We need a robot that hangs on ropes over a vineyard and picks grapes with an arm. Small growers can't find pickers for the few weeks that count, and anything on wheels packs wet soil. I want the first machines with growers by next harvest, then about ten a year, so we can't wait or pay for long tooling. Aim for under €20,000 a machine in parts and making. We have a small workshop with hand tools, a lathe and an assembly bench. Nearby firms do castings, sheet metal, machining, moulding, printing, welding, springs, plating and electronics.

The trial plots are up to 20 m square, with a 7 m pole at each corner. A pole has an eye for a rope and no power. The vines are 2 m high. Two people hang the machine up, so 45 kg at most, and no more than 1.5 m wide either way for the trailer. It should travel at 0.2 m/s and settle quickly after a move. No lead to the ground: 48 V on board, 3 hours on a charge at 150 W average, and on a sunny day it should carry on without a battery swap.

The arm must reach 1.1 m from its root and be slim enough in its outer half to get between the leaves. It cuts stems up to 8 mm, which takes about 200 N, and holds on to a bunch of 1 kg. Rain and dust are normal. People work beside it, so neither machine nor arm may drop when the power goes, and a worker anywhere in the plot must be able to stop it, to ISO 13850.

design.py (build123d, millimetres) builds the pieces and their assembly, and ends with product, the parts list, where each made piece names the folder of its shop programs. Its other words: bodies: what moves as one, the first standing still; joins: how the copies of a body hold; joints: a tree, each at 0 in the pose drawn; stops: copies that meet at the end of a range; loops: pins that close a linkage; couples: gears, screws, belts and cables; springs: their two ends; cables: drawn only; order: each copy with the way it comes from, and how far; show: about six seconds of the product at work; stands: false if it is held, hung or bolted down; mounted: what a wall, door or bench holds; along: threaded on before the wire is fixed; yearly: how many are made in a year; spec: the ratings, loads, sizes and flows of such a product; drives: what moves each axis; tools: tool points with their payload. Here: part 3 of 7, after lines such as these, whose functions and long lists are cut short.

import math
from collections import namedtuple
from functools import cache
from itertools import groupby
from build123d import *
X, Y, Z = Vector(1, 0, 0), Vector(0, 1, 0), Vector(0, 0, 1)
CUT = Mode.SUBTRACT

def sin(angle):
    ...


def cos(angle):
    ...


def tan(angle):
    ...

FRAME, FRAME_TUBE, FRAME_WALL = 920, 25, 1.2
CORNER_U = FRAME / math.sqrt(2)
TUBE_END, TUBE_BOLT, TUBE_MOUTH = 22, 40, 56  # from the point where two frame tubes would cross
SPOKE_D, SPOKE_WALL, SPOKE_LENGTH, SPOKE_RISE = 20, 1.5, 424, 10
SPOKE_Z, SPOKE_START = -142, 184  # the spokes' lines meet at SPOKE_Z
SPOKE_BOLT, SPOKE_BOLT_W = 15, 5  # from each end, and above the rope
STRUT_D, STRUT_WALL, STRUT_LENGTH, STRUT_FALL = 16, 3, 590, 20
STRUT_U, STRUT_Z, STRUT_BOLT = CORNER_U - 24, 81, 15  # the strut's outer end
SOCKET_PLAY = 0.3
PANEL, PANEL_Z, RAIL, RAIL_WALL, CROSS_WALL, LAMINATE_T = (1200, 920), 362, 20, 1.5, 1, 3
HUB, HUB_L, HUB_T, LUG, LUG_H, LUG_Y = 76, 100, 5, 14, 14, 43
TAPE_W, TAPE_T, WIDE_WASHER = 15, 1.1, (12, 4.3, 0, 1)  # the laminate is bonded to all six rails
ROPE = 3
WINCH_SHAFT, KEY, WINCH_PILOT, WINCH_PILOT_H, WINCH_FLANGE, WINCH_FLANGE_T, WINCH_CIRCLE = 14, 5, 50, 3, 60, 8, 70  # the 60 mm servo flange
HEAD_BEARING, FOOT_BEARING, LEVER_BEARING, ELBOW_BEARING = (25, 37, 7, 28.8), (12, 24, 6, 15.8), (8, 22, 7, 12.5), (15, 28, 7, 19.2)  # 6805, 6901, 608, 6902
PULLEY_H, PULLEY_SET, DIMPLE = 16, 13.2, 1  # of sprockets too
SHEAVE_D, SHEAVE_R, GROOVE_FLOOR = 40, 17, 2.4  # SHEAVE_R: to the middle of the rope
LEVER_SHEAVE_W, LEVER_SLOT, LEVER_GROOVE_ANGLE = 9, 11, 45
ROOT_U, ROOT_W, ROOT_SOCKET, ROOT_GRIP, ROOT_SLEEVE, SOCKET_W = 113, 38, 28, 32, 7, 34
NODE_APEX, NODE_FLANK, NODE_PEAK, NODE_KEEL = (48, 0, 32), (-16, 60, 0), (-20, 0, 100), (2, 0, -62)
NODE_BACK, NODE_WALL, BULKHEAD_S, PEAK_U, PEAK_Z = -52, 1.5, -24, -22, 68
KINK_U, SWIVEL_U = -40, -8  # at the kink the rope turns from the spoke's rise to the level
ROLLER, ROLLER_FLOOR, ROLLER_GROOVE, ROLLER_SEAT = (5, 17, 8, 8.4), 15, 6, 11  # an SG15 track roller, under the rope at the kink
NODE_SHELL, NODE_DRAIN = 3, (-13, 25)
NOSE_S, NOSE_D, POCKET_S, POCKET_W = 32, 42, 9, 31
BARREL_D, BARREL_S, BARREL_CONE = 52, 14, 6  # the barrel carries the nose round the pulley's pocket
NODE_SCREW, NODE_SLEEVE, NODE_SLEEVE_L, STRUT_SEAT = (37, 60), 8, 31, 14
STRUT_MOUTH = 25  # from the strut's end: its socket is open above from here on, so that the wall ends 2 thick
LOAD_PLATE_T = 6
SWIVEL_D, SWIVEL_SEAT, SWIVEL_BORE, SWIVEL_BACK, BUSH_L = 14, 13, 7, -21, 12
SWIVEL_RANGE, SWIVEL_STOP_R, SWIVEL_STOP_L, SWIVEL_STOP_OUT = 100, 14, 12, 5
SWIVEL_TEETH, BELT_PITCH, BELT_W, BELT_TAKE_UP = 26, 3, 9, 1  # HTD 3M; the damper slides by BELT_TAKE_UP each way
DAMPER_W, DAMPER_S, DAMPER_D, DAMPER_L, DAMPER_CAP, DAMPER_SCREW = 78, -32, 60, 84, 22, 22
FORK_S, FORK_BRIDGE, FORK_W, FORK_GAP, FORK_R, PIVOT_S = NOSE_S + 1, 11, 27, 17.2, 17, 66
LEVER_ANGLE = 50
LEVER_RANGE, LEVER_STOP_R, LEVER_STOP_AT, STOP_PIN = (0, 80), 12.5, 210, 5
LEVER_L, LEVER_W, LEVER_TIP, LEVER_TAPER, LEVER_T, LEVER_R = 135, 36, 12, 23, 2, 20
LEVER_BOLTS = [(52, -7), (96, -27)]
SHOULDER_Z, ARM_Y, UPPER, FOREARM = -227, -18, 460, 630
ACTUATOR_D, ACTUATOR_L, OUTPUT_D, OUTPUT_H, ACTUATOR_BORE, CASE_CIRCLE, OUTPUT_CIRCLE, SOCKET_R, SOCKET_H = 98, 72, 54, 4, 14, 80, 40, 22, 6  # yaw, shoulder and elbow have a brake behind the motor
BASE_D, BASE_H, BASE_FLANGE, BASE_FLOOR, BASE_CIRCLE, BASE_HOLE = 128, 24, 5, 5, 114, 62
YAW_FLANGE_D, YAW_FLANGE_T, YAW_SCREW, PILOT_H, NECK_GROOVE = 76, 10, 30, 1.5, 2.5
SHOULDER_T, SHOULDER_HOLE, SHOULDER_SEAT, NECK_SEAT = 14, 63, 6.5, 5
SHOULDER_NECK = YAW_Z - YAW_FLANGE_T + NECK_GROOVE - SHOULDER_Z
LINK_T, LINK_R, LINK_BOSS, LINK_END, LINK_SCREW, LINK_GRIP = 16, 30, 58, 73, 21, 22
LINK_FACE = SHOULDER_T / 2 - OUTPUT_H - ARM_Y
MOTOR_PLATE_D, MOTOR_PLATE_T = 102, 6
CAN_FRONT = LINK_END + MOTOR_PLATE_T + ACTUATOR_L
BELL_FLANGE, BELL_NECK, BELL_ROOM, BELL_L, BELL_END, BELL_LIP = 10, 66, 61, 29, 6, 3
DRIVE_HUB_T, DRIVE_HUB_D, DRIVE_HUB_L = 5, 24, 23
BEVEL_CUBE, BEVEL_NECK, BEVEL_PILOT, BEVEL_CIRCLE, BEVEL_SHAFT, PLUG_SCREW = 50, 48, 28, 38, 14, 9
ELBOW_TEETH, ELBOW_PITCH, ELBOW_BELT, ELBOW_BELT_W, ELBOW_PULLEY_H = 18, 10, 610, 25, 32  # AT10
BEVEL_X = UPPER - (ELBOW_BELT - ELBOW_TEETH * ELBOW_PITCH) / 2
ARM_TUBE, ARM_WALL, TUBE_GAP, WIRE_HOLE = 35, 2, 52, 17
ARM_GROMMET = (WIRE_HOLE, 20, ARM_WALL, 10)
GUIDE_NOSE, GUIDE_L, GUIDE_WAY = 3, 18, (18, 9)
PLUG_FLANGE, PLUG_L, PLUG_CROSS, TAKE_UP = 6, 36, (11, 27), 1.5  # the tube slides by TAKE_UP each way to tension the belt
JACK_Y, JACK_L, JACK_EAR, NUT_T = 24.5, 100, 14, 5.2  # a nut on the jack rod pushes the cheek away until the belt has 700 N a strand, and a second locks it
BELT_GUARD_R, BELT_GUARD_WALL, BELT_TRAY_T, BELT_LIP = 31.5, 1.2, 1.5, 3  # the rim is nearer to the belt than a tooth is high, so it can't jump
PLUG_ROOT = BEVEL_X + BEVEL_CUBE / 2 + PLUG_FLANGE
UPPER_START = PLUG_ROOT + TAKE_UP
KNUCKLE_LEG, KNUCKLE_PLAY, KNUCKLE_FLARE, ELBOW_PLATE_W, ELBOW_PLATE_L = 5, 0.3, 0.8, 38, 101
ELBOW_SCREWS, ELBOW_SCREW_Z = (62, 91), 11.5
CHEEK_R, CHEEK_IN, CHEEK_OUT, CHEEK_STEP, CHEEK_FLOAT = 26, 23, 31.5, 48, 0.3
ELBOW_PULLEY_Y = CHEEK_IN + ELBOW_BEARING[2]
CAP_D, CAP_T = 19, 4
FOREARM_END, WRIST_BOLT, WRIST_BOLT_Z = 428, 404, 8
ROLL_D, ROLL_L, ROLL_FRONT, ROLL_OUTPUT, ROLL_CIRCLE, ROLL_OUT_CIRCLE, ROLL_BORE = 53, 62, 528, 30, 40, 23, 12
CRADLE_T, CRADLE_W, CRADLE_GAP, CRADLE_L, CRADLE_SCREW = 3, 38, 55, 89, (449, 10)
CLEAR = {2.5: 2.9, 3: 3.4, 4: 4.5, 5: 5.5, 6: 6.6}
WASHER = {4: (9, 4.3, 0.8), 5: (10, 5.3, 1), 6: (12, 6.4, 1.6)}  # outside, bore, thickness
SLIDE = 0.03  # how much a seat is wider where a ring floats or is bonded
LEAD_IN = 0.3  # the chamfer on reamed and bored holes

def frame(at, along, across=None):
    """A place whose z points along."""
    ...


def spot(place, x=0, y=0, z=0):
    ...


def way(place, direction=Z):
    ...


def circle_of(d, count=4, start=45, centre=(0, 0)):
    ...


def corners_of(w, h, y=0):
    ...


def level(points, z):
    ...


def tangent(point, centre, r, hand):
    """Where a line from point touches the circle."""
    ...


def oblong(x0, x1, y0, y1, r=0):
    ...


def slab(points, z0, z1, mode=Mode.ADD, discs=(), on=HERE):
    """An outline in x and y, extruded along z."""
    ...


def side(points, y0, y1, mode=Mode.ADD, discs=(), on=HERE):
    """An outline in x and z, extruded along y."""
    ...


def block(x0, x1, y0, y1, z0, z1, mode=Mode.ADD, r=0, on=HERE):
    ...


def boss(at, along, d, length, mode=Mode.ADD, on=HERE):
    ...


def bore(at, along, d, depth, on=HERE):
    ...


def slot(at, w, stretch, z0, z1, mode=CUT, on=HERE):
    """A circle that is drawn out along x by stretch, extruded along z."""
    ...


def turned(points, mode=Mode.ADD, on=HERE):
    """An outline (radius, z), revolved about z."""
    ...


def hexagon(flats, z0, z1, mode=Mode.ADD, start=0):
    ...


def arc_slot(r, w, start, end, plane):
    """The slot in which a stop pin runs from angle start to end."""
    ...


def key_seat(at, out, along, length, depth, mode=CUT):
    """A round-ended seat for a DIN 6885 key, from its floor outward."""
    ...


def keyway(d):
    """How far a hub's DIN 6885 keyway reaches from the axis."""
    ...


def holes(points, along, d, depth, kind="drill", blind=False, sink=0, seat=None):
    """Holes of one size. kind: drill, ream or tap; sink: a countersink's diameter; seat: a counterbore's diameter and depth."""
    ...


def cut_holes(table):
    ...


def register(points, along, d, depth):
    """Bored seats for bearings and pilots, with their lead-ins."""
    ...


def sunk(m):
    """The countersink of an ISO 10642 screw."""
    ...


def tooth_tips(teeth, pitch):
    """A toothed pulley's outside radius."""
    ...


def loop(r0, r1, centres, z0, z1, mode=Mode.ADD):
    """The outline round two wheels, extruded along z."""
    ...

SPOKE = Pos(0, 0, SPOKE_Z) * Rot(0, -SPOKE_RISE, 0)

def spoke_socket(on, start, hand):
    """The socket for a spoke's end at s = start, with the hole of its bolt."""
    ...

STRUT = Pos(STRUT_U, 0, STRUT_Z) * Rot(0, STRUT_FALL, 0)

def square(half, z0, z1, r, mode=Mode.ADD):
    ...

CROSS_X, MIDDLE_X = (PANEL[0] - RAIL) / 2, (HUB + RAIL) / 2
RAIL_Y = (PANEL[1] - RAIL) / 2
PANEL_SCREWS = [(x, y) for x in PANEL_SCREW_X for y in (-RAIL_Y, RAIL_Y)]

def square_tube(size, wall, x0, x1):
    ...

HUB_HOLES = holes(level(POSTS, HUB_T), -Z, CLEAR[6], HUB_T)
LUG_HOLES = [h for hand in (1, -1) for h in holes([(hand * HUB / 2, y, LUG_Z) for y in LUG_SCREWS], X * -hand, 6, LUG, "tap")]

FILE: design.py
@cache
def make_panel_hub():
    with BuildPart() as p:
        block(-HUB / 2, HUB / 2, -HUB_L / 2, HUB_L / 2, 0, LUG_H)
        block(LUG - HUB / 2, HUB / 2 - LUG, -HUB_L / 2, HUB_L / 2, HUB_T, LUG_H, CUT)
        block(-HUB / 2, HUB / 2, LUG / 2 - LUG_Y, LUG_Y - LUG / 2, HUB_T, LUG_H, CUT)
        block(-16, 16, -34, 34, 0, HUB_T, CUT, 12)
        cut_holes(HUB_HOLES + LUG_HOLES)
    return p.part


RAIL_CAP_T = 3


@cache
def make_rail_cap():
    half = RAIL / 2 - RAIL_WALL
    with BuildPart() as p:
        square(RAIL / 2, 0, RAIL_CAP_T, RAIL_WALL)
        square(half, -10, 0, 1)
        square(half - 1.5, -10, 0, 1, CUT)
    return p.part


@cache
def make_panel_tape():
    with BuildPart() as p:
        for y in (-RAIL_Y, RAIL_Y):
            block(-PANEL[0] / 2 + 2, PANEL[0] / 2 - 2, y - TAPE_W / 2, y + TAPE_W / 2, 0, TAPE_T)
        for x in (-CROSS_X, -MIDDLE_X, MIDDLE_X, CROSS_X):
            block(x - TAPE_W / 2, x + TAPE_W / 2, -RAIL_Y, RAIL_Y, 0, TAPE_T)
        cut_holes(holes(level(PANEL_SCREWS, 0), Z, 6, TAPE_T))
    return p.part


CELLS, CELL_GAP, CELL_T = (8, 6), 4, 0.4


@cache
def make_laminate():
    with BuildPart() as p:
        block(-PANEL[0] / 2, PANEL[0] / 2, -PANEL[1] / 2, PANEL[1] / 2, 0, LAMINATE_T)
        cut_holes(holes(level(PANEL_SCREWS, 0), Z, 6, LAMINATE_T))
    return p.part


@cache
def make_cells():
    w, h = PANEL[0] - 2 * RAIL - 8, PANEL[1] - 2 * RAIL - 8
    with BuildPart() as p:
        block(-w / 2, w / 2, -h / 2, h / 2, 0, CELL_T)
        with BuildSketch(Plane.XY.offset(CELL_T)):
            with GridLocations(w / CELLS[0], h / CELLS[1], *CELLS):
                RectangleRounded(w / CELLS[0] - CELL_GAP, h / CELLS[1] - CELL_GAP, 10)
        extrude(amount=CELL_T)
    return p.part


@cache
def make_junction_box():
    with BuildPart() as p:
        block(-28, 28, -45, 45, -16, 0, r=6)
    return p.part


# ---------------------------------------------------------------- Frame and corners

FRAME_TUBE_L = FRAME - 2 * TUBE_END
FRAME_BOLTS = [(TUBE_BOLT - FRAME / 2, 0), (FRAME / 2 - TUBE_BOLT, 0)]
FRAME_HOLES = holes(level(FRAME_BOLTS, FRAME_TUBE / 2), -Z, CLEAR[6], FRAME_WALL + 1) + holes(level(FRAME_BOLTS, -FRAME_TUBE / 2), Z, NODE_SLEEVE + 0.2, FRAME_WALL + 1)
SPOKE_HOLES = holes([(x, SPOKE_D / 2, SPOKE_BOLT_W) for x in (SPOKE_BOLT, SPOKE_LENGTH - SPOKE_BOLT)], -Y, 4.2, SPOKE_D)
STRUT_HOLES = holes([(STRUT_BOLT, 0, STRUT_D / 2)], -Z, 4.2, STRUT_D) + holes([(STRUT_LENGTH - STRUT_BOLT, STRUT_D / 2, 0)], -Y, 5.2, STRUT_D)


@cache
def make_frame_tube():
    with BuildPart() as p:
        square_tube(FRAME_TUBE, FRAME_WALL, -FRAME_TUBE_L / 2, FRAME_TUBE_L / 2)
        cut_holes(FRAME_HOLES)
    return p.part


@cache
def make_spoke():
    with BuildPart() as p:
        boss((0, 0, 0), X, SPOKE_D, SPOKE_LENGTH)
        bore((0, 0, 0), X, SPOKE_D - 2 * SPOKE_WALL, SPOKE_LENGTH)
        cut_holes(SPOKE_HOLES)
    return p.part


@cache
def make_strut():
    with BuildPart() as p:
        boss((0, 0, 0), X, STRUT_D, STRUT_LENGTH)
        bore((0, 0, 0), X, STRUT_D - 2 * STRUT_WALL, STRUT_LENGTH)
        cut_holes(STRUT_HOLES)
    return p.part


NODE = Pos(CORNER_U, 0, 0)
KINK_Z, ROLLER_R = SPOKE_Z + (CORNER_U + KINK_U) * tan(SPOKE_RISE), (ROLLER_FLOOR + ROPE) / 2
SWIVEL = Pos(SWIVEL_U, 0, KINK_Z)  # in the node. It lies level, so that every rope that rises, however little, wraps the lever's sheave
ROLLER_AT = Pos(KINK_U + ROLLER_R * tan(SPOKE_RISE / 2), 0, KINK_Z - ROLLER_R)
NODE_STRUT = NODE.inverse() * STRUT
SPOKE_END = NODE.inverse() * SPOKE * Pos(SPOKE_START + SPOKE_LENGTH, 0, 0)
TUBE_WAYS = [Rot(0, 0, 135), Rot(0, 0, -135)]  # x along each frame tube
TUBE_BOLTS = [(spot(t, TUBE_BOLT).X, spot(t, TUBE_BOLT).Y) for t in TUBE_WAYS]
NODE_SCREWS = [(v, NODE_SCREW[1]) for v in (-NODE_SCREW[0], NODE_SCREW[0])]
FLOOR_Z, PLATE_Z = -FRAME_TUBE / 2, FRAME_TUBE / 2
BUSH_D = SWIVEL_D + 2
NODE_BOLT_SEAT = PLATE_Z - FRAME_WALL - NODE_SLEEVE_L
AXIAL = SWIVEL * frame((0, 0, 0), X, Z)  # z along the swivel, x up
BUSH_SEAT = holes([spot(SWIVEL, NOSE_S)], way(SWIVEL, -X), BUSH_D, NOSE_S - SWIVEL_BACK + 1, "ream", True)


def node_facets():
    """The node's faces, with their normals outward."""
    planes = [Plane((NODE_BACK, 0, 0), z_dir=-X), Plane(NODE_KEEL, z_dir=-Z), Plane((0, 0, NODE_PEAK[2] - 1), z_dir=Z)]
    for hand, tube in zip((1, -1), TUBE_WAYS):
        apex, flank = Vector(NODE_APEX), Vector(NODE_FLANK[0], hand * NODE_FLANK[1], NODE_FLANK[2])
        planes += [Plane(apex, z_dir=(flank - apex).cross(Vector(NODE_PEAK) - apex) * hand), Plane(apex, z_dir=(Vector(NODE_KEEL) - apex).cross(flank - apex) * hand),
                   Plane(spot(tube, TUBE_MOUTH), z_dir=way(tube, X)), Plane((-30, hand * 52, -20), z_dir=(-1, hand * 2.5, -3))]
    return planes


@cache
def node_body(inset):
    with BuildPart() as p:
        Box(300, 300, 300)
        for plane in node_facets():
            split(bisect_by=plane.offset(-inset), keep=Keep.BOTTOM)
    return p.part


@cache
def node_front(gap):
    """All that lies above the node's floor and before its bulkhead: the cover's side of their seam."""
    with BuildPart() as p:
        block(BULKHEAD_S, 200, -100, 100, -100, 200, on=SWIVEL)
        block(-200, 200, -100, 100, -200, FLOOR_Z + gap, CUT)
        block(-200, PEAK_U + gap, -100, 100, PEAK_Z - gap, 200, CUT)
    return p.part


def tube_channels(play):
    for hand, tube in zip((1, -1), TUBE_WAYS):
        inner = hand * (FRAME_TUBE / 2 + SOCKET_PLAY / 2)
        outer = -hand * (FRAME_TUBE / 2 + play)
        block(TUBE_END - 1, 100, min(inner, outer), max(inner, outer), FLOOR_Z, PLATE_Z + SOCKET_PLAY, CUT, on=tube)


@cache
def node_hollows():
    """A pocket in each flank, open under the cover."""
    with BuildPart() as p:
        add(node_body(NODE_SHELL))
        block(TUBE_BOLTS[0][0], 100, -100, 100, -100, FLOOR_Z, Mode.INTERSECT)
        block(-100, 100, -POCKET_W / 2 - 4, POCKET_W / 2 + 4, -100, 0, CUT)
        boss((BULKHEAD_S, 0, 0), X, BARREL_D, 100, CUT, SWIVEL)
        for u, v in TUBE_BOLTS:
            bore((u, v, 0), -Z, WASHER[6][0] + 2 * NODE_SHELL, 100)
    return p.part


@cache
def make_node():
    _, outside, width, race = ROLLER
    with BuildPart() as p:
        add(node_body(0))
        add(node_front(0), mode=CUT)
        add(node_hollows(), mode=CUT)
        block(NOSE_S - 1, 100, -50, 50, -50, 50, CUT, on=SWIVEL)
        turned([(0, BULKHEAD_S), (BARREL_D / 2, BULKHEAD_S), (BARREL_D / 2, BARREL_S), (NOSE_D / 2, BARREL_S + BARREL_CONE), (NOSE_D / 2, NOSE_S), (0, NOSE_S)], on=AXIAL)
        block(-ROOT_SOCKET, 10, -SOCKET_W / 2, SOCKET_W / 2, -SPOKE_D / 2 - 4, SPOKE_D / 2 + 4, on=SPOKE_END)
        tube_channels(60)
        for hand in (1, -1):
            block(-49, 0, min(16.5 * hand, 70 * hand), max(16.5 * hand, 70 * hand), PLATE_Z, PLATE_Z + LOAD_PLATE_T + SOCKET_PLAY, CUT)
        cut_holes(holes(level(TUBE_BOLTS, NODE_KEEL[2]), Z, NODE_SLEEVE + 0.2, FLOOR_Z - NODE_KEEL[2], seat=(WASHER[6][0] + 0.6, NODE_BOLT_SEAT - NODE_KEEL[2])))
        spoke_socket(SPOKE_END, 0, -1)
        for v in (-SOCKET_W / 2, SOCKET_W / 2):
            bore((-SPOKE_BOLT, v, SPOKE_BOLT_W), Y * math.copysign(1, v), 12, 40, SPOKE_END)
        cut_holes(BUSH_SEAT)
        turned([(0, SWIVEL_BACK - 1), (BUSH_D / 2, SWIVEL_BACK - 1), (BUSH_D / 2, SWIVEL_BACK - 1.5), (0, SWIVEL_BACK - 1.5 - BUSH_D / 2 / tan(59))], CUT, on=AXIAL)  # the drill's point
        extrude(AXIAL * arc_slot(SWIVEL_STOP_R, STOP_PIN + 0.4, 180 - SWIVEL_RANGE, 180 + SWIVEL_RANGE, Plane.XY.offset(NOSE_S)), amount=SWIVEL_STOP_OUT - 0.5, dir=way(SWIVEL, -X), mode=CUT)
        bore((SWIVEL_BACK, 0, 0), -X, 9, 30, SWIVEL)
        side(oblong(-outside / 2 - 0.6, outside / 2 + 0.6, -30, 0), -width / 2 - 0.6, width / 2 + 0.6, CUT, [(0, 0, outside / 2 + 0.6)], ROLLER_AT)  # the roller goes in from below
        for hand in (1, -1):
            boss((0, hand * (width / 2 + 0.1), 0), Y * hand, race - 0.6, 1, on=ROLLER_AT)
            bore((0, hand * ROLLER_SEAT, 0), Y * hand, 12, 30, ROLLER_AT)
            bore((NODE_DRAIN[0], hand * NODE_DRAIN[1], KINK_Z), -Z, 4, 30)
        bore((0, -ROLLER_SEAT, 0), Y, ROLLER[0] + SOCKET_PLAY, 2 * ROLLER_SEAT, ROLLER_AT)
        side_pocket = [(-POCKET_W / 2, 40), (-POCKET_W / 2, -POCKET_W / 2, 12), (POCKET_W / 2, -POCKET_W / 2, 12), (POCKET_W / 2, 40)]
        slab(side_pocket, -POCKET_S, POCKET_S, CUT, on=SWIVEL * frame((0, 0, 0), X, Y))
        bore((PULLEY_SET - PULLEY_H + POCKET_S - 0.5, 0, 0), -Z, 6, 50, SWIVEL)  # drain, and the way to the set screw
        for v, d, z0, z1 in ((0, DAMPER_D + 0.8, DAMPER_S - 40, DAMPER_S), (0, 22.3, DAMPER_S, DAMPER_S + 10), *[(v, CLEAR[4], DAMPER_S, DAMPER_S + 10) for v in (-DAMPER_SCREW, DAMPER_SCREW)]):
            slot((DAMPER_W, v), d, 2 * BELT_TAKE_UP, z0, z1, on=AXIAL)
        for v, w in NODE_SCREWS:
            bore((BULKHEAD_S, v, w), -X, 4, 40, SWIVEL)
            bore((BULKHEAD_S - 5, v, w), -X, 7.6, 40, SWIVEL)
        bore((-60, 0, 0), X, STRUT_D + SOCKET_PLAY, 70, NODE_STRUT)
        block(-60, -STRUT_MOUTH, -(STRUT_D + SOCKET_PLAY) / 2, (STRUT_D + SOCKET_PLAY) / 2, 0, STRUT_D, CUT, on=NODE_STRUT)
        bore((-STRUT_BOLT, -40, 0), Y, CLEAR[5], 80, NODE_STRUT)
        for hand in (1, -1):
            bore((-STRUT_BOLT, hand * STRUT_SEAT, 0), Y * hand, 13, 30, NODE_STRUT)
    return p.part


@cache
def make_node_cover():
    with BuildPart() as p:
        for v, w in NODE_SCREWS:
            boss((BULKHEAD_S, v, w), X, 9, 60, on=SWIVEL)
        add(node_body(NODE_WALL / 2), mode=Mode.INTERSECT)
        add(node_body(0) - node_body(NODE_WALL))
        add(node_front(SOCKET_PLAY), mode=Mode.INTERSECT)
        for v, w in NODE_SCREWS:
            bore((BULKHEAD_S, v, w), X, 2.8, 13, SWIVEL)
        tube_channels(0.6)
        block(-60, -26, -50, 50, FLOOR_Z, PLATE_Z + LOAD_PLATE_T + 1, CUT)
        bore((BULKHEAD_S, 0, 0), X, BARREL_D + 2, 100, SWIVEL)
    return p.part


@cache
def make_roller_outer():
    _, outside, width, race = ROLLER
    with BuildPart() as p:
        turned(oblong(race / 2 + 0.05, outside / 2, 0, width))
        with Locations((0, 0, width / 2)):
            Torus((ROLLER_FLOOR + ROLLER_GROOVE) / 2, ROLLER_GROOVE / 2, mode=CUT)
    return p.part


PLATE_HOLES = holes(level(TUBE_BOLTS, LOAD_PLATE_T), -Z, 6, LOAD_PLATE_T, "tap")


@cache
def make_load_plate():
    end, inner = (spot(TUBE_WAYS[0], TUBE_MOUTH - 4, y) for y in (-FRAME_TUBE / 2, FRAME_TUBE / 2 - 2))
    half = [(24, 8, 3), (2, 30), (end.X, end.Y, 2), (inner.X, inner.Y, 2), (inner.X + inner.Y - 17, 17, 3), (2, 17, 3)]
    with BuildPart() as p:
        slab(half + [(q[0], -q[1], *q[2:]) for q in half[::-1]], 0, LOAD_PLATE_T)
        cut_holes(PLATE_HOLES)
    return p.part


SHAFT_L, SHAFT_JOURNAL, SHAFT_SEAT = FORK_S - SWIVEL_BACK, SWIVEL_D - 0.04, SWIVEL_SEAT + 0.04


@cache
def make_swivel_shaft():
    r, s, b = SHAFT_JOURNAL / 2, SHAFT_SEAT / 2, SWIVEL_BORE / 2
    with BuildPart() as p:
        turned([(b + 1, -SHAFT_L), (r - 0.5, -SHAFT_L), (r, 0.5 - SHAFT_L), (r, 0), (s, 0), (s, FORK_BRIDGE - 0.5), (s - 0.5, FORK_BRIDGE), (b + 1, FORK_BRIDGE), (b, FORK_BRIDGE - 1), (b, 1 - SHAFT_L)])
    return p.part


FORK_PIVOT = (PIVOT_S - FORK_S, SHEAVE_R)
FORK_STOP = (FORK_PIVOT[0] + LEVER_STOP_R * cos(LEVER_STOP_AT), FORK_PIVOT[1] + LEVER_STOP_R * sin(LEVER_STOP_AT))
FORK_LOW, FORK_HIGH = -19, 12
FORK_CROSS = [h for (x, z), d in ((FORK_PIVOT, 8), (FORK_STOP, STOP_PIN)) for h in holes([(x, -FORK_W / 2, z)], Y, d, FORK_W, "ream")]
FORK_BORE = holes([(0, 0, 0)], X, SWIVEL_SEAT, FORK_BRIDGE, "ream") + holes([(0, 0, -SWIVEL_STOP_R)], X, STOP_PIN, FORK_BRIDGE, "ream")


@cache
def make_swivel_fork():
    heel, neck = (FORK_BRIDGE + 4, FORK_LOW), (0, FORK_HIGH)
    with BuildPart() as p:
        side([(0, FORK_LOW), (*heel, 8), tangent(heel, FORK_PIVOT, FORK_R, 1), tangent(neck, FORK_PIVOT, FORK_R, -1), neck], -FORK_W / 2, FORK_W / 2, discs=[(*FORK_PIVOT, FORK_R)])
        block(FORK_BRIDGE, 60, -FORK_GAP / 2, FORK_GAP / 2, -40, 40, CUT)
        cut_holes(FORK_CROSS + FORK_BORE)
    return p.part


def lever_blade(start):
    """The lever from start to its tip; the rope runs along its middle."""
    low, high = -SHEAVE_R - LEVER_W / 2, LEVER_W / 2 - SHEAVE_R
    return [(start[0], low), (LEVER_L - LEVER_TAPER, low, 20), (LEVER_L, -SHEAVE_R - LEVER_TIP / 2, 3), (LEVER_L, LEVER_TIP / 2 - SHEAVE_R, 3), (LEVER_L - LEVER_TAPER, high, 20), (start[1], high)]


LEVER_HOLES = holes([(0, 0, LEVER_T)], -Z, 10, LEVER_T, "ream")
LEVER_TRAVEL = [a - LEVER_ANGLE for a in LEVER_RANGE]


@cache
def make_lever_plate():
    blade, stop = lever_blade((22, 48)), LEVER_STOP_AT - LEVER_ANGLE
    with BuildPart() as p:
        slab([tangent(blade[0], (0, 0), LEVER_R, -1), (*blade[0], 10), *blade[1:-1], (*blade[-1], 30), tangent(blade[-1], (0, 0), LEVER_R, 1)], 0, LEVER_T, discs=[(0, 0, LEVER_R)])
        extrude(arc_slot(LEVER_STOP_R, STOP_PIN + 0.4, stop - LEVER_TRAVEL[1], stop - LEVER_TRAVEL[0], Plane.XY), amount=LEVER_T, dir=Z, mode=CUT)
        cut_holes(LEVER_HOLES + holes(level(LEVER_BOLTS, 0), Z, CLEAR[4], LEVER_T))
    return p.part


@cache
def make_lever_core():
    with BuildPart() as p:
        slab(lever_blade((26, 26)), -LEVER_SLOT / 2, LEVER_SLOT / 2)
        for y in (-SHEAVE_R + 5, -SHEAVE_R - LEVER_W / 2 + 2):  # windows, behind the plates
            block(28.5, LEVER_L - LEVER_TAPER - 2, y, y + LEVER_W / 2 - 7, -LEVER_SLOT / 2, LEVER_SLOT / 2, CUT, 2)
        for x, y in LEVER_BOLTS:
            block(x - 5, x + 5, y - 7, y + 7, -LEVER_SLOT / 2, LEVER_SLOT / 2)
        turned([(0, 26), (4.2, 26), (3, 36), (3, LEVER_L - 20), (2.2, LEVER_L - 10), (2.2, LEVER_L - 3), (4, LEVER_L), (0, LEVER_L)], CUT, frame((0, -SHEAVE_R, 0), X))
        cut_holes(holes(level(LEVER_BOLTS, -LEVER_SLOT / 2), Z, CLEAR[4], LEVER_SLOT))
    return p.part


BUSH_END, LEVER_BUSH_BORE, LEVER_BUSH_D, LEVER_BUSH_T = FORK_GAP / 2 - 0.2 - LEVER_SLOT / 2, 8.1, 12, (LEVER_SLOT - LEVER_BEARING[2]) / 2
PIN_GROOVE = (-FORK_W / 2 - 1, -FORK_W / 2 - 0.2)  # for a DIN 6799 clip


@cache
def make_lever_bush():
    b, r = LEVER_BUSH_BORE / 2, (LEVER_HOLES[0].d + 0.05) / 2
    with BuildPart() as p:
        turned([(b, -LEVER_BUSH_T), (LEVER_BUSH_D / 2, -LEVER_BUSH_T), (LEVER_BUSH_D / 2, 0), (r, 0), (r, BUSH_END - 0.3), (r - 0.3, BUSH_END), (b, BUSH_END)])
    return p.part

@cache
def make_lever_pin():
    r, half = 3.99, FORK_W / 2
    with BuildPart() as p:
        turned([(0, -half - 3), (r - 0.5, -half - 3), (r, -half - 2.5), (r, PIN_GROOVE[0]), (3, PIN_GROOVE[0]), (3, PIN_GROOVE[1]), (r, PIN_GROOVE[1]), (r, half), (6, half), (6, half + 1.5), (5.5, half + 2), (0, half + 2)])
    return p.part


DAMPER_HOLES = holes([(x, 0, 0) for x in (-DAMPER_SCREW, DAMPER_SCREW)], -Z, 4, 9, "tap")


@cache
def make_damper_case():
    r = DAMPER_D / 2
    with BuildPart() as p:
        turned([(0, -DAMPER_L), (r - 2, -DAMPER_L), (r, 2 - DAMPER_L), (r, -16), (r - 1, -15), (r, -14), (r, -1), (r - 1, 0), (11, 0), (11, 3), (SWIVEL_D / 2 + 0.03, 3), (SWIVEL_D / 2 + 0.03, -14), (25, -14), (25, 12 - DAMPER_L), (0, 12 - DAMPER_L)])
        cut_holes(DAMPER_HOLES)
    return p.part


@cache
def make_damper_rotor():
    end = POCKET_S - 0.5 - DAMPER_S
    with BuildPart() as p:
        turned([(0, 12.2 - DAMPER_L), (24.8, 12.2 - DAMPER_L), (24.8, -14.2), (SWIVEL_D / 2 - 0.01, -14.2), (SWIVEL_D / 2 - 0.01, end - 0.5), (SWIVEL_D / 2 - 0.5, end), (0, end)])
    return p.part


@cache
def make_damper_cap():
    with BuildPart() as p:
        turned([(0, -DAMPER_L - DAMPER_CAP), (26, -DAMPER_L - DAMPER_CAP, 4), (26, -DAMPER_L), (0, -DAMPER_L)])
    return p.part


# ---------------------------------------------------------------- Arm

CASE_SCREWS, OUTPUT_SCREWS = circle_of(CASE_CIRCLE), circle_of(OUTPUT_CIRCLE)
OUTPUT_HOLES = holes(level(OUTPUT_SCREWS, 0), -Z, 6, 12, "tap")


def case_holes(length):
    return holes(level(CASE_SCREWS, -OUTPUT_H), -Z, 6, 12, "tap") + holes(level(CASE_SCREWS, -OUTPUT_H - length), Z, 6, 12, "tap")


@cache
def make_actuator_case(length):
    r, recess, tube, back = ACTUATOR_D / 2, OUTPUT_D / 2 + 0.1, ACTUATOR_BORE / 2 + 3.1, -OUTPUT_H - length
    with BuildPart() as p:
        turned([(tube, back), (r - 2, back), (r, back + 2), (r, back + 15), (r - 0.8, back + 16), (r, back + 17), (r, -OUTPUT_H - 1), (r - 1, -OUTPUT_H), (recess, -OUTPUT_H), (recess, -18.2), (tube, -18.2)])
        block(SOCKET_R - 5, SOCKET_R + 5, -8, 8, back - SOCKET_H, back, r=2)  # sockets for power, brake and CAN, in and out
        cut_holes(case_holes(length))
    return p.part


@cache
def make_actuator_output(length):
    r, b, back = OUTPUT_D / 2, ACTUATOR_BORE / 2, -OUTPUT_H - length
    with BuildPart() as p:
        turned([(b, back), (b + 3, back), (b + 3, -18), (r, -18), (r, -0.5), (r - 0.5, 0), (b + 1, 0), (b, -1)])
        cut_holes(OUTPUT_HOLES)
    return p.part


BASE_HOLES = holes(level(circle_of(BASE_CIRCLE), 0), -Z, CLEAR[6], BASE_FLANGE) + holes(level(CASE_SCREWS, -BASE_H), Z, CLEAR[6], BASE_FLOOR)


@cache
def make_arm_base():
    r, wall, pilot = BASE_D / 2, ACTUATOR_D / 2 + 2, ACTUATOR_D / 2 + 0.03
    with BuildPart() as p:
        turned([(wall - 3, 0), (r - 0.5, 0), (r, -0.5), (r, -BASE_FLANGE), (wall, -BASE_FLANGE), (wall, -BASE_H - 4), (pilot + 0.4, -BASE_H - 4), (pilot, -BASE_H - 3.6), (pilot, -BASE_H),
                (BASE_HOLE / 2, -BASE_H), (BASE_HOLE / 2, BASE_FLOOR - BASE_H), (wall - 3, BASE_FLOOR - BASE_H)])
        cut_holes(BASE_HOLES)
    return p.part


YAW_SCREWS = [(-YAW_SCREW, 0), (YAW_SCREW, 0)]
YAW_HOLES = holes(level(OUTPUT_SCREWS, PILOT_H), -Z, CLEAR[6], YAW_FLANGE_T + PILOT_H) + holes(level(YAW_SCREWS, PILOT_H), -Z, CLEAR[6], YAW_FLANGE_T + PILOT_H, seat=(11, NECK_SEAT))
PILOT_D, NECK_W = OUTPUT_D + 0.04, SHOULDER_T + 0.04


@cache
def make_yaw_flange():
    r, b = YAW_FLANGE_D / 2, ACTUATOR_BORE / 2
    with BuildPart() as p:
        turned([(b + 3, -YAW_FLANGE_T), (r - 0.5, -YAW_FLANGE_T), (r, 0.5 - YAW_FLANGE_T), (r, PILOT_H - 0.5), (r - 0.5, PILOT_H), (PILOT_D / 2 + 0.3, PILOT_H), (PILOT_D / 2, PILOT_H - 0.3), (PILOT_D / 2, 0), (b, 0), (b, 3 - YAW_FLANGE_T)])
        block(-r, r, -NECK_W / 2, NECK_W / 2, -YAW_FLANGE_T, NECK_GROOVE - YAW_FLANGE_T, CUT)  # it turns the shoulder plate by its flanks
        cut_holes(YAW_HOLES)
    return p.part


NECK_HOLES = holes([(x, SHOULDER_NECK, SHOULDER_T / 2) for x, _ in YAW_SCREWS], -Y, 6, 18, "tap", True)
SHOULDER_HOLES = holes(level(CASE_SCREWS, SHOULDER_T), -Z, CLEAR[6], SHOULDER_T, seat=(11, SHOULDER_SEAT))


@cache
def make_shoulder_plate():
    r, half = ACTUATOR_D / 2, YAW_FLANGE_D / 2 - 1
    with BuildPart() as p:
        slab([tangent((half, SHOULDER_NECK), (0, 0), r, -1), (half, SHOULDER_NECK), (10, SHOULDER_NECK), (10, SHOULDER_NECK - 17, 6), (-10, SHOULDER_NECK - 17, 6), (-10, SHOULDER_NECK), (-half, SHOULDER_NECK),
              tangent((-half, SHOULDER_NECK), (0, 0), r, 1)], 0, SHOULDER_T, discs=[(0, 0, r)])
        block(-10, 10, SHOULDER_NECK - 17, SHOULDER_NECK + 10, 0, SHOULDER_T, CUT, 6)  # the arm's cable leaves here
        bore((0, 0, 0), Z, SHOULDER_HOLE, SHOULDER_T)
        cut_holes(SHOULDER_HOLES + NECK_HOLES)
    return p.part


LINK_HOLES = holes(level(OUTPUT_SCREWS, -LINK_T / 2), Z, CLEAR[6], LINK_T / 2 + LINK_FACE, seat=(11, LINK_T / 2 + LINK_FACE - LINK_GRIP)) + holes([(0, 0, -LINK_T / 2)], Z, ACTUATOR_BORE + 10, LINK_T / 2 + LINK_FACE)
LINK_END_HOLES = holes([(LINK_END, y, 0) for y in (-LINK_SCREW, LINK_SCREW)], -X, 6, 16, "tap", True)
LINK_WINDOW = (LINK_R + 3, LINK_END - 8, -14, 14)


@cache
def make_shoulder_link():
    half = LINK_SCREW + 8
    with BuildPart() as p:
        slab([tangent((LINK_END, -half), (0, 0), LINK_R, -1), (LINK_END, -half), (LINK_END, half), tangent((LINK_END, half), (0, 0), LINK_R, 1)], -LINK_T / 2, LINK_T / 2, discs=[(0, 0, LINK_R)])
        boss((0, 0, 0), Z, LINK_BOSS, LINK_FACE + PILOT_H)
        register([(0, 0, LINK_FACE + PILOT_H)], -Z, PILOT_D, PILOT_H)
        block(*LINK_WINDOW, -LINK_T / 2, LINK_T / 2, CUT, 7)
        cut_holes(LINK_HOLES + LINK_END_HOLES)
    return p.part


MOTOR_PLATE_HOLES = holes([(0, y, MOTOR_PLATE_T) for y in (-LINK_SCREW, LINK_SCREW)], -Z, CLEAR[6], MOTOR_PLATE_T, sink=sunk(6))


@cache
def make_motor_plate():
    with BuildPart() as p:
        boss((0, 0, 0), Z, MOTOR_PLATE_D, MOTOR_PLATE_T)
        block(SOCKET_R - 8, SOCKET_R + 8, -10, 10, 0, MOTOR_PLATE_T, CUT, 3)
        cut_holes(holes(level(CASE_SCREWS, 0), Z, CLEAR[6], MOTOR_PLATE_T) + MOTOR_PLATE_HOLES)
    return p.part


BEVEL_SCREWS, BELL_SEAT = circle_of(BEVEL_CIRCLE), 4
BELL_HOLES = holes(level(CASE_SCREWS, BELL_FLANGE), -Z, CLEAR[6], BELL_FLANGE, seat=(11, BELL_SEAT)) + holes(level(BEVEL_SCREWS, BELL_L), -Z, CLEAR[5], BELL_END)


@cache
def make_bell():
    r, lip, neck, pilot = MOTOR_PLATE_D / 2, (ACTUATOR_D + SLIDE) / 2, BELL_NECK / 2, BEVEL_PILOT / 2 + 0.02
    with BuildPart() as p:
        turned([(BELL_ROOM / 2, 0), (lip, 0), (lip, 0.4 - BELL_LIP), (lip + 0.4, -BELL_LIP), (r - 0.5, -BELL_LIP), (r, 0.5 - BELL_LIP), (r, 2), (lip - 2, BELL_FLANGE), (neck, BELL_FLANGE), (neck, BELL_L - 7), (neck - 7, BELL_L),
                (pilot + 0.4, BELL_L), (pilot, BELL_L - 0.4), (pilot, BELL_L - BELL_END), (BELL_ROOM / 2 - 4, BELL_L - BELL_END), (BELL_ROOM / 2, BELL_L - BELL_END - 4)])
        cut_holes(BELL_HOLES)
    return p.part


DRIVE_HUB_HOLES = holes(level(OUTPUT_SCREWS, DRIVE_HUB_T), -Z, CLEAR[6], DRIVE_HUB_T, sink=sunk(6))


@cache
def make_drive_hub():
    r, hub, b = OUTPUT_D / 2 + 2, DRIVE_HUB_D / 2, BEVEL_SHAFT / 2
    with BuildPart() as p:
        turned([(b, 0), (PILOT_D / 2, 0), (PILOT_D / 2, LEAD_IN - PILOT_H), (PILOT_D / 2 + LEAD_IN, -PILOT_H), (r, -PILOT_H), (r, DRIVE_HUB_T - 2), (r - 2, DRIVE_HUB_T), (hub, DRIVE_HUB_T),
                (hub, DRIVE_HUB_L - 0.5), (hub - 0.5, DRIVE_HUB_L), (b + 0.5, DRIVE_HUB_L), (b, DRIVE_HUB_L - 0.5)])
        block(0, keyway(BEVEL_SHAFT), -KEY / 2, KEY / 2, 0, DRIVE_HUB_L, CUT)
        cut_holes(DRIVE_HUB_HOLES)
    return p.part


# The bevel gearbox's origin is where its shafts cross: the input comes from -x, the output leaves toward +y.
BEVEL_FACE, BEVEL_END, BEVEL_COLLAR = CAN_FRONT + BELL_L - BEVEL_X, BEVEL_CUBE / 2, -57
PLUG_SCREWS = corners_of(2 * PLUG_SCREW, 2 * PLUG_SCREW)
BEVEL_HOLES = holes([(BEVEL_FACE, y, z) for y, z in BEVEL_SCREWS], X, 5, 12, "tap") + holes([(BEVEL_END, y, z) for y, z in PLUG_SCREWS], -X, 5, 8, "tap")
SHAFT_END = ELBOW_PULLEY_Y + ELBOW_PULLEY_H - 0.5
PULLEY_KEY, PULLEY_KEY_Y, SHORT_KEY, HUB_KEY_X = 28, ELBOW_PULLEY_Y + 16, 20, CAN_FRONT + OUTPUT_H + 12 - BEVEL_X
BEVEL_OUT_HOLES = holes([(0, SHAFT_END, 0)], -Y, 5, 12, "tap")


@cache
def make_bevel_case():
    with BuildPart() as p:
        side(oblong(-BEVEL_END, BEVEL_END, -BEVEL_END, BEVEL_END, 3), -BEVEL_END, BEVEL_END)
        boss((BEVEL_FACE, 0, 0), X, BEVEL_NECK, -BEVEL_FACE - BEVEL_END)
        boss((BEVEL_FACE, 0, 0), -X, BEVEL_PILOT, PILOT_H)
        boss((0, BEVEL_END, 0), Y, 22, ELBOW_PULLEY_Y - BEVEL_END - 0.5)
        block(-19, 16.5, -19, 19, -19, 19, CUT)
        bore((0, 0, 0), -X, BEVEL_SHAFT + 3.1, 100)
        bore((BEVEL_COLLAR - 0.05, 0, 0), X, 24.2, 8.1)
        bore((0, -50, 0), Y, BEVEL_SHAFT + 3.1, 100)
        cut_holes(BEVEL_HOLES)
    return p.part


@cache
def make_bevel_input():
    r, tip = BEVEL_SHAFT / 2, CAN_FRONT + OUTPUT_H + 1 - BEVEL_X
    with BuildPart() as p:
        turned([(0, tip), (r - 0.5, tip), (r, tip + 0.5), (r, BEVEL_FACE - PILOT_H), (r + 1.5, BEVEL_FACE - PILOT_H), (r + 1.5, BEVEL_COLLAR), (12, BEVEL_COLLAR), (12, BEVEL_COLLAR + 8), (r + 1.5, BEVEL_COLLAR + 8),
                (r + 1.5, -18.8), (15.6, -18.8), (15.6, -16), (9.6, -10), (0, -10)], on=frame((0, 0, 0), X))
        key_seat((HUB_KEY_X, 0, r - 3), Z, X, SHORT_KEY, KEY)
    return p.part


@cache
def make_bevel_output():
    r = BEVEL_SHAFT / 2
    with BuildPart() as p:
        turned([(0, -BEVEL_END - 1), (r + 1.5, -BEVEL_END - 1), (r + 1.5, 10), (9.6, 10), (15.6, 16), (15.6, 18.8), (r + 1.5, 18.8), (r + 1.5, ELBOW_PULLEY_Y), (r, ELBOW_PULLEY_Y), (r, SHAFT_END), (0, SHAFT_END)], on=frame((0, 0, 0), Y))
        key_seat((0, PULLEY_KEY_Y, r - 3), Z, Y, PULLEY_KEY, KEY)
        cut_holes(BEVEL_OUT_HOLES)
    return p.part


ELBOW_PULLEY_R = tooth_tips(ELBOW_TEETH, ELBOW_PITCH)
ELBOW_BELT_Y = 4


@cache
def make_elbow_pulley():
    r, b, low, high = ELBOW_PULLEY_R, BEVEL_SHAFT / 2, ELBOW_BELT_Y - 0.3, ELBOW_BELT_Y + ELBOW_BELT_W + 0.3
    with BuildPart() as p:
        turned([(b, 0), (9.5, 0), (9.5, low - 1.2), (r + 2.5, low - 1.2), (r + 2.5, low), (r, low), (r, high), (r + 2.5, high), (r + 2.5, ELBOW_PULLEY_H),
                (r - 6, ELBOW_PULLEY_H), (r - 6, 10), (13, 10), (13, ELBOW_PULLEY_H), (b, ELBOW_PULLEY_H)])
        block(0, keyway(BEVEL_SHAFT), -KEY / 2, KEY / 2, 0, ELBOW_PULLEY_H, CUT)
    return p.part


@cache
def make_shaft_cap():
    with BuildPart() as p:
        turned([(CLEAR[5] / 2, 0), (CAP_D / 2, 0), (CAP_D / 2, CAP_T - 0.5), (CAP_D / 2 - 0.5, CAP_T), (sunk(5) / 2, CAP_T), (CLEAR[5] / 2, CAP_T - (sunk(5) - CLEAR[5]) / 2)])
    return p.part


PLUG_SIZE, PLUG_TOP = ARM_TUBE - 2 * ARM_WALL - 0.2, PLUG_FLANGE + PLUG_L
PLUG_HOLES = holes(level(PLUG_SCREWS, PLUG_TOP), -Z, CLEAR[5], PLUG_TOP, seat=(9, PLUG_TOP - 13))
JACK_HOLES = holes([(0, -JACK_Y, PLUG_FLANGE)], -Z, 6, PLUG_FLANGE, "tap")
PLUG_CROSS_HOLES = holes([(PLUG_SIZE / 2, 0, PLUG_FLANGE + z) for z in PLUG_CROSS], -X, 5, PLUG_SIZE, "tap")


@cache
def make_tube_plug():
    half, ear = BEVEL_END - 1, JACK_Y + JACK_EAR / 2
    with BuildPart() as p:
        slab([(-half, half, 4), (-half, -half + 4, 4), (-JACK_EAR / 2, -ear, 3), (JACK_EAR / 2, -ear, 3), (half, -half + 4, 4), (half, half, 4)], 0, PLUG_FLANGE)
        block(-PLUG_SIZE / 2, PLUG_SIZE / 2, -PLUG_SIZE / 2, PLUG_SIZE / 2, 0, PLUG_TOP, r=2)
        cut_holes(PLUG_HOLES + JACK_HOLES + PLUG_CROSS_HOLES)
    return p.part


HALF_TUBE = ARM_TUBE / 2
ELBOW_PATTERN = [(x, z) for x in ELBOW_SCREWS for z in (-ELBOW_SCREW_Z, ELBOW_SCREW_Z)]
UPPER_WIRE = UPPER_START + PLUG_L + 18
UPPER_HOLES = holes([(UPPER - x, -HALF_TUBE, z) for x, z in ELBOW_PATTERN], Y, CLEAR[4], ARM_TUBE)
FORE_HOLES = holes([(x, -HALF_TUBE, z) for x, z in [*ELBOW_PATTERN, (WRIST_BOLT, WRIST_BOLT_Z)]], Y, CLEAR[4], ARM_TUBE)


@cache
def make_upper_tube():
    with BuildPart() as p:
        square_tube(ARM_TUBE, ARM_WALL, UPPER_START, UPPER - TUBE_GAP)
        for x in PLUG_CROSS:
            slot((PLUG_ROOT + x, 0), CLEAR[5], 2 * TAKE_UP, -HALF_TUBE, HALF_TUBE)
        slot((UPPER_WIRE, 0), ARM_GROMMET[1], ARM_GROMMET[3], -HALF_TUBE, 0)
        cut_holes(UPPER_HOLES)
    return p.part


@cache
def make_forearm_tube():
    with BuildPart() as p:
        square_tube(ARM_TUBE, ARM_WALL, TUBE_GAP, FOREARM_END)
        cut_holes(FORE_HOLES)
    return p.part


@cache
def make_cable_guide():
    """In each tube's mouth at the elbow: the cables slide through it, away from the tubes' edges."""
    half, nose, (w, h) = HALF_TUBE - ARM_WALL - SOCKET_PLAY / 2, TUBE_GAP - GUIDE_NOSE, GUIDE_WAY
    trumpet = [(nose - 1, half - 1), (nose + 5, h / 2, 10), (nose + GUIDE_L - 2, h / 2, 3), (nose + GUIDE_L + 1, h / 2 + 3)]
    with BuildPart() as p:
        side(oblong(nose, nose + GUIDE_L, -half, half, 1.5), -half, half)
        side(trumpet + [(q[0], -q[1], *q[2:]) for q in trumpet[::-1]], -w / 2, w / 2, CUT)
        cut_holes(holes([(ELBOW_SCREWS[0], -half, z) for z in (-ELBOW_SCREW_Z, ELBOW_SCREW_Z)], Y, CLEAR[4], 2 * half))
    return p.part


CHEEK_T, CHEEK_SEAT = CHEEK_OUT - HALF_TUBE, 4.5
CHEEK_HOLES = holes([(-x, ELBOW_SCREW_Z, CHEEK_T) for x in ELBOW_SCREWS], -Z, CLEAR[4], CHEEK_T, seat=(8, CHEEK_SEAT)) + holes([(-x, -ELBOW_SCREW_Z, 0) for x in ELBOW_SCREWS], Z, 4, CHEEK_T, "tap")

BRIDGE_X, CHEEK_SKIN = sum(ELBOW_SCREWS) / 2, 2.5
CHEEK_HOLES += holes([(-BRIDGE_X, z, 0) for z in (-ELBOW_SCREW_Z, ELBOW_SCREW_Z)], Z, 4, CHEEK_T, "tap")
CHEEK_END_HOLES = holes([(-ELBOW_PLATE_L, 0, JACK_Y - HALF_TUBE)], X, CLEAR[6], 15)
CHEEK_POCKETS = [(12 - ELBOW_PLATE_L, -CHEEK_STEP - 4, -5.5, 5.5), (2 - CHEEK_STEP, -ELBOW_BEARING[1] / 2 - 5, -13, 13)]


@cache
def make_elbow_cheek():
    """Through each cheek go two clearance and four tapped holes, so that one piece serves both sides."""
    half, inner = ELBOW_PLATE_W / 2, CHEEK_IN - HALF_TUBE
    with BuildPart() as p:
        slab([(-ELBOW_PLATE_L, -half, 4), (-CHEEK_STEP, -half), tangent((-CHEEK_STEP, -half), (0, 0), CHEEK_R, 1), tangent((-CHEEK_STEP, half), (0, 0), CHEEK_R, -1), (-CHEEK_STEP, half), (-ELBOW_PLATE_L, half, 4)],
             0, CHEEK_T, discs=[(0, 0, CHEEK_R)])
        block(-CHEEK_STEP, 40, -40, 40, 0, inner, CUT)
        register([(0, 0, inner)], Z, ELBOW_BEARING[1] + SLIDE, ELBOW_BEARING[2] + CHEEK_FLOAT)  # the ring finds its place before it is bonded
        bore((0, 0, 0), Z, ELBOW_BEARING[1] - 3, CHEEK_T)
        for pocket in CHEEK_POCKETS:
            block(*pocket, 0, CHEEK_T - CHEEK_SKIN, CUT, 4.2)
        cut_holes(CHEEK_HOLES + CHEEK_END_HOLES)
    return p.part


@cache
def make_rod(m, length):
    with BuildPart() as p:
        boss((0, 0, 0), -Z, m, length)
        chamfer(p.edges().filter_by(GeomType.CIRCLE), m / 10)
    return p.part


@cache
def make_jack_nut():
    with BuildPart() as p:
        hexagon(10, 0, NUT_T)
        bore((0, 0, 0), Z, 6, NUT_T)
    return p.part


# The belt's guard has its origin on the elbow's axis, in the plane of the gearbox's face; x points to the gearbox.
BELT_SPAN, BELT_ROOM, BRIDGE_T = UPPER - BEVEL_X + TAKE_UP, ELBOW_PULLEY_Y + ELBOW_PULLEY_H + CAP_T + 1 - BEVEL_END, 2.5
BRIDGE_Z, BRIDGE_SCREWS, BELT_POSTS = CHEEK_OUT - BEVEL_END, [(BRIDGE_X, y) for y in (-ELBOW_SCREW_Z, ELBOW_SCREW_Z)], [(BRIDGE_X, 0), (168, 18)]


@cache
def make_belt_tray():
    """Closes the belt's inner side, round cheek and gearbox."""
    r, lip, half, flange = BELT_GUARD_R + BELT_GUARD_WALL, BELT_GUARD_R - SOCKET_PLAY, ELBOW_PLATE_W / 2 + 0.5, UPPER - PLUG_ROOT
    with BuildPart() as p:
        loop(lip, lip, BELT_SPAN, 0, BELT_TRAY_T + BELT_LIP)
        loop(lip - BELT_GUARD_WALL, lip - BELT_GUARD_WALL, BELT_SPAN, 0, BELT_TRAY_T + BELT_LIP, CUT)
        loop(r, r, BELT_SPAN, 0, BELT_TRAY_T)
        block(BRIDGE_X - 7, BRIDGE_X + 7, -half - 3, half + 3, 0, BRIDGE_Z + BRIDGE_T, r=2)
        for x, y in BELT_POSTS:
            boss((x, y, 0), Z, 8, BELT_ROOM)
            bore((x, y, BELT_ROOM), -Z, 2.3, 11)
        slab([(ELBOW_PLATE_L + 0.5, -half), (CHEEK_STEP, -half), tangent((CHEEK_STEP, -half), (0, 0), CHEEK_R + 0.5, -1), tangent((CHEEK_STEP, half), (0, 0), CHEEK_R + 0.5, 1), (CHEEK_STEP, half), (ELBOW_PLATE_L + 0.5, half)],
             0, BRIDGE_Z, CUT, [(0, 0, CHEEK_R + 0.5)])
        block(ELBOW_PLATE_L, ELBOW_PLATE_L + 15, -9, 9, 0, BELT_TRAY_T, CUT)  # the jack's nuts
        block(ELBOW_PLATE_L, flange, -3.5, 3.5, 0, BELT_TRAY_T, CUT)
        block(flange - 2 * TAKE_UP, flange + PLUG_FLANGE + 2 * TAKE_UP, -BEVEL_END + 4, BEVEL_END - 4, 0, BELT_TRAY_T, CUT, 1)
        slot((UPPER - BEVEL_X, 0), 23, 2 * TAKE_UP, 0, BELT_TRAY_T)
        cut_holes(holes(level(BRIDGE_SCREWS, BRIDGE_Z), Z, CLEAR[4], BRIDGE_T))
    return p.part


@cache
def make_belt_cover():
    r = BELT_GUARD_R + BELT_GUARD_WALL
    with BuildPart() as p:
        loop(r, r, BELT_SPAN, BELT_TRAY_T, BELT_ROOM + BELT_GUARD_WALL)
        fillet(p.faces().sort_by(Axis.Z)[-1].edges(), 4)
        with BuildPart(mode=CUT) as room:
            loop(BELT_GUARD_R, BELT_GUARD_R, BELT_SPAN, BELT_TRAY_T, BELT_ROOM)
            fillet(room.faces().sort_by(Axis.Z)[-1].edges(), 4 - BELT_GUARD_WALL)
        cut_holes(holes(level(BELT_POSTS, BELT_ROOM), Z, 3.3, BELT_GUARD_WALL))
    return p.part


KNUCKLE_Y = HALF_TUBE + KNUCKLE_LEG
KNUCKLE_CROSS = holes([(x, y, -KNUCKLE_Y) for x, y in ELBOW_PATTERN], Z, CLEAR[4], KNUCKLE_LEG, sink=sunk(4)) + holes([(x, y, KNUCKLE_Y) for x, y in ELBOW_PATTERN], -Z, 4, KNUCKLE_LEG, "tap")
KNUCKLE_BORE = holes([(0, 0, CHEEK_IN)], -Z, ELBOW_BEARING[0], 2 * CHEEK_IN, "ream")
KNUCKLE_ROOT, KNUCKLE_BOSS, KNUCKLE_KEY = 17, 19, 40


@cache
def make_knuckle():
    half, gap = ELBOW_PLATE_W / 2, HALF_TUBE + KNUCKLE_PLAY / 2
    leg = [(KNUCKLE_ROOT, gap, 8), (ELBOW_PLATE_L - 3 * KNUCKLE_FLARE, gap), (ELBOW_PLATE_L, gap + KNUCKLE_FLARE)]
    with BuildPart() as p:
        slab([(0, -half), (ELBOW_PLATE_L, -half, 4), (ELBOW_PLATE_L, half, 4), (0, half)], -KNUCKLE_Y, KNUCKLE_Y, discs=[(0, 0, half)])
        boss((0, 0, -CHEEK_IN), Z, KNUCKLE_BOSS, 2 * CHEEK_IN)
        side(leg + [(q[0], -q[1], *q[2:]) for q in leg[::-1]], -half, half, CUT)
        block(0, keyway(ELBOW_BEARING[0]), -KEY / 2, KEY / 2, -CHEEK_IN, CHEEK_IN, CUT)
        cut_holes(KNUCKLE_CROSS + KNUCKLE_BORE)
    return p.part


SHAFT_START = 0.5 - ELBOW_PULLEY_Y
ELBOW_SHAFT_HOLES = holes([(0, 0, SHAFT_START)], Z, 5, 10, "tap", True) + holes([(0, 0, SHAFT_END)], -Z, 5, 10, "tap", True)
ELBOW_KEY_SEATS = [(0, ELBOW_BEARING[0], KNUCKLE_KEY), (PULLEY_KEY_Y, BEVEL_SHAFT, PULLEY_KEY)]  # middle, shaft, length


@cache
def make_elbow_shaft():
    r, s, step = ELBOW_BEARING[0] / 2, BEVEL_SHAFT / 2, ELBOW_PULLEY_Y - 0.5
    with BuildPart() as p:
        turned([(0, SHAFT_START), (r - 0.5, SHAFT_START), (r, SHAFT_START + 0.5), (r, step), (s, step), (s, SHAFT_END - 0.5), (s - 0.5, SHAFT_END), (0, SHAFT_END)])
        for z, d, length in ELBOW_KEY_SEATS:
            key_seat((d / 2 - 3, 0, z), X, Z, length, KEY)
        cut_holes(ELBOW_SHAFT_HOLES)
    return p.part


CRADLE_END = ROLL_FRONT + CRADLE_T - CRADLE_L
CRADLE_SCREWS = [(CRADLE_SCREW[0], y) for y in (-CRADLE_SCREW[1], CRADLE_SCREW[1])]
ROLL_BACK, ROLL_SOCKET_R = ROLL_FRONT - ROLL_L, 14


@cache
def make_wrist_plug():
    inner = HALF_TUBE - ARM_WALL - SOCKET_PLAY / 2
    with BuildPart() as p:
        side(oblong(FOREARM_END - PLUG_L, FOREARM_END + 1, -inner, inner, 1), -inner, inner)
        side([(FOREARM_END, -HALF_TUBE), (CRADLE_END - 4, -HALF_TUBE), (CRADLE_END, -CRADLE_GAP / 2), (CRADLE_END + 14, -CRADLE_GAP / 2), (CRADLE_END + 14, CRADLE_GAP / 2), (CRADLE_END, CRADLE_GAP / 2),
              (CRADLE_END - 4, HALF_TUBE), (FOREARM_END, HALF_TUBE)], -HALF_TUBE, HALF_TUBE)
        slab(oblong(-GUIDE_WAY[0] / 2, GUIDE_WAY[0] / 2, -11, 3.8, 3), FOREARM_END - PLUG_L, ROLL_BACK, CUT, on=frame((0, 0, 0), X, Y))
        side(oblong(FOREARM_END + 2, ROLL_BACK, -CRADLE_GAP, 0), -5.8, 5.8, CUT)  # the roll actuator slides in here with its plug on
        bore((WRIST_BOLT, -HALF_TUBE, WRIST_BOLT_Z), Y, CLEAR[4], ARM_TUBE)
        for hand in (1, -1):
            cut_holes(holes([(x, y, hand * CRADLE_GAP / 2) for x, y in CRADLE_SCREWS], Z * -hand, 3.3, 14))
    return p.part


ROLL_SCREWS, ROLL_OUT_SCREWS = circle_of(ROLL_CIRCLE), circle_of(ROLL_OUT_CIRCLE)
ROLL_HOLES = holes(level(ROLL_SCREWS, -OUTPUT_H), -Z, 3, 7, "tap")
ROLL_OUT_HOLES = holes(level(ROLL_OUT_SCREWS, 0), -Z, 3, 7, "tap")


@cache
def make_roll_case():
    r, back = ROLL_D / 2, -OUTPUT_H - ROLL_L
    with BuildPart() as p:
        turned([(ROLL_BORE / 2 + 1.6, back), (r - 2, back), (r, back + 2), (r, -OUTPUT_H - 2), (r - 2, -OUTPUT_H), (ROLL_OUTPUT / 2 + 0.1, -OUTPUT_H), (ROLL_OUTPUT / 2 + 0.1, -14.2), (ROLL_BORE / 2 + 1.6, -14.2)])
        block(-5, 5, -ROLL_SOCKET_R - 4, 4 - ROLL_SOCKET_R, back - SOCKET_H, back, r=2)  # socket
        cut_holes(ROLL_HOLES)
    return p.part
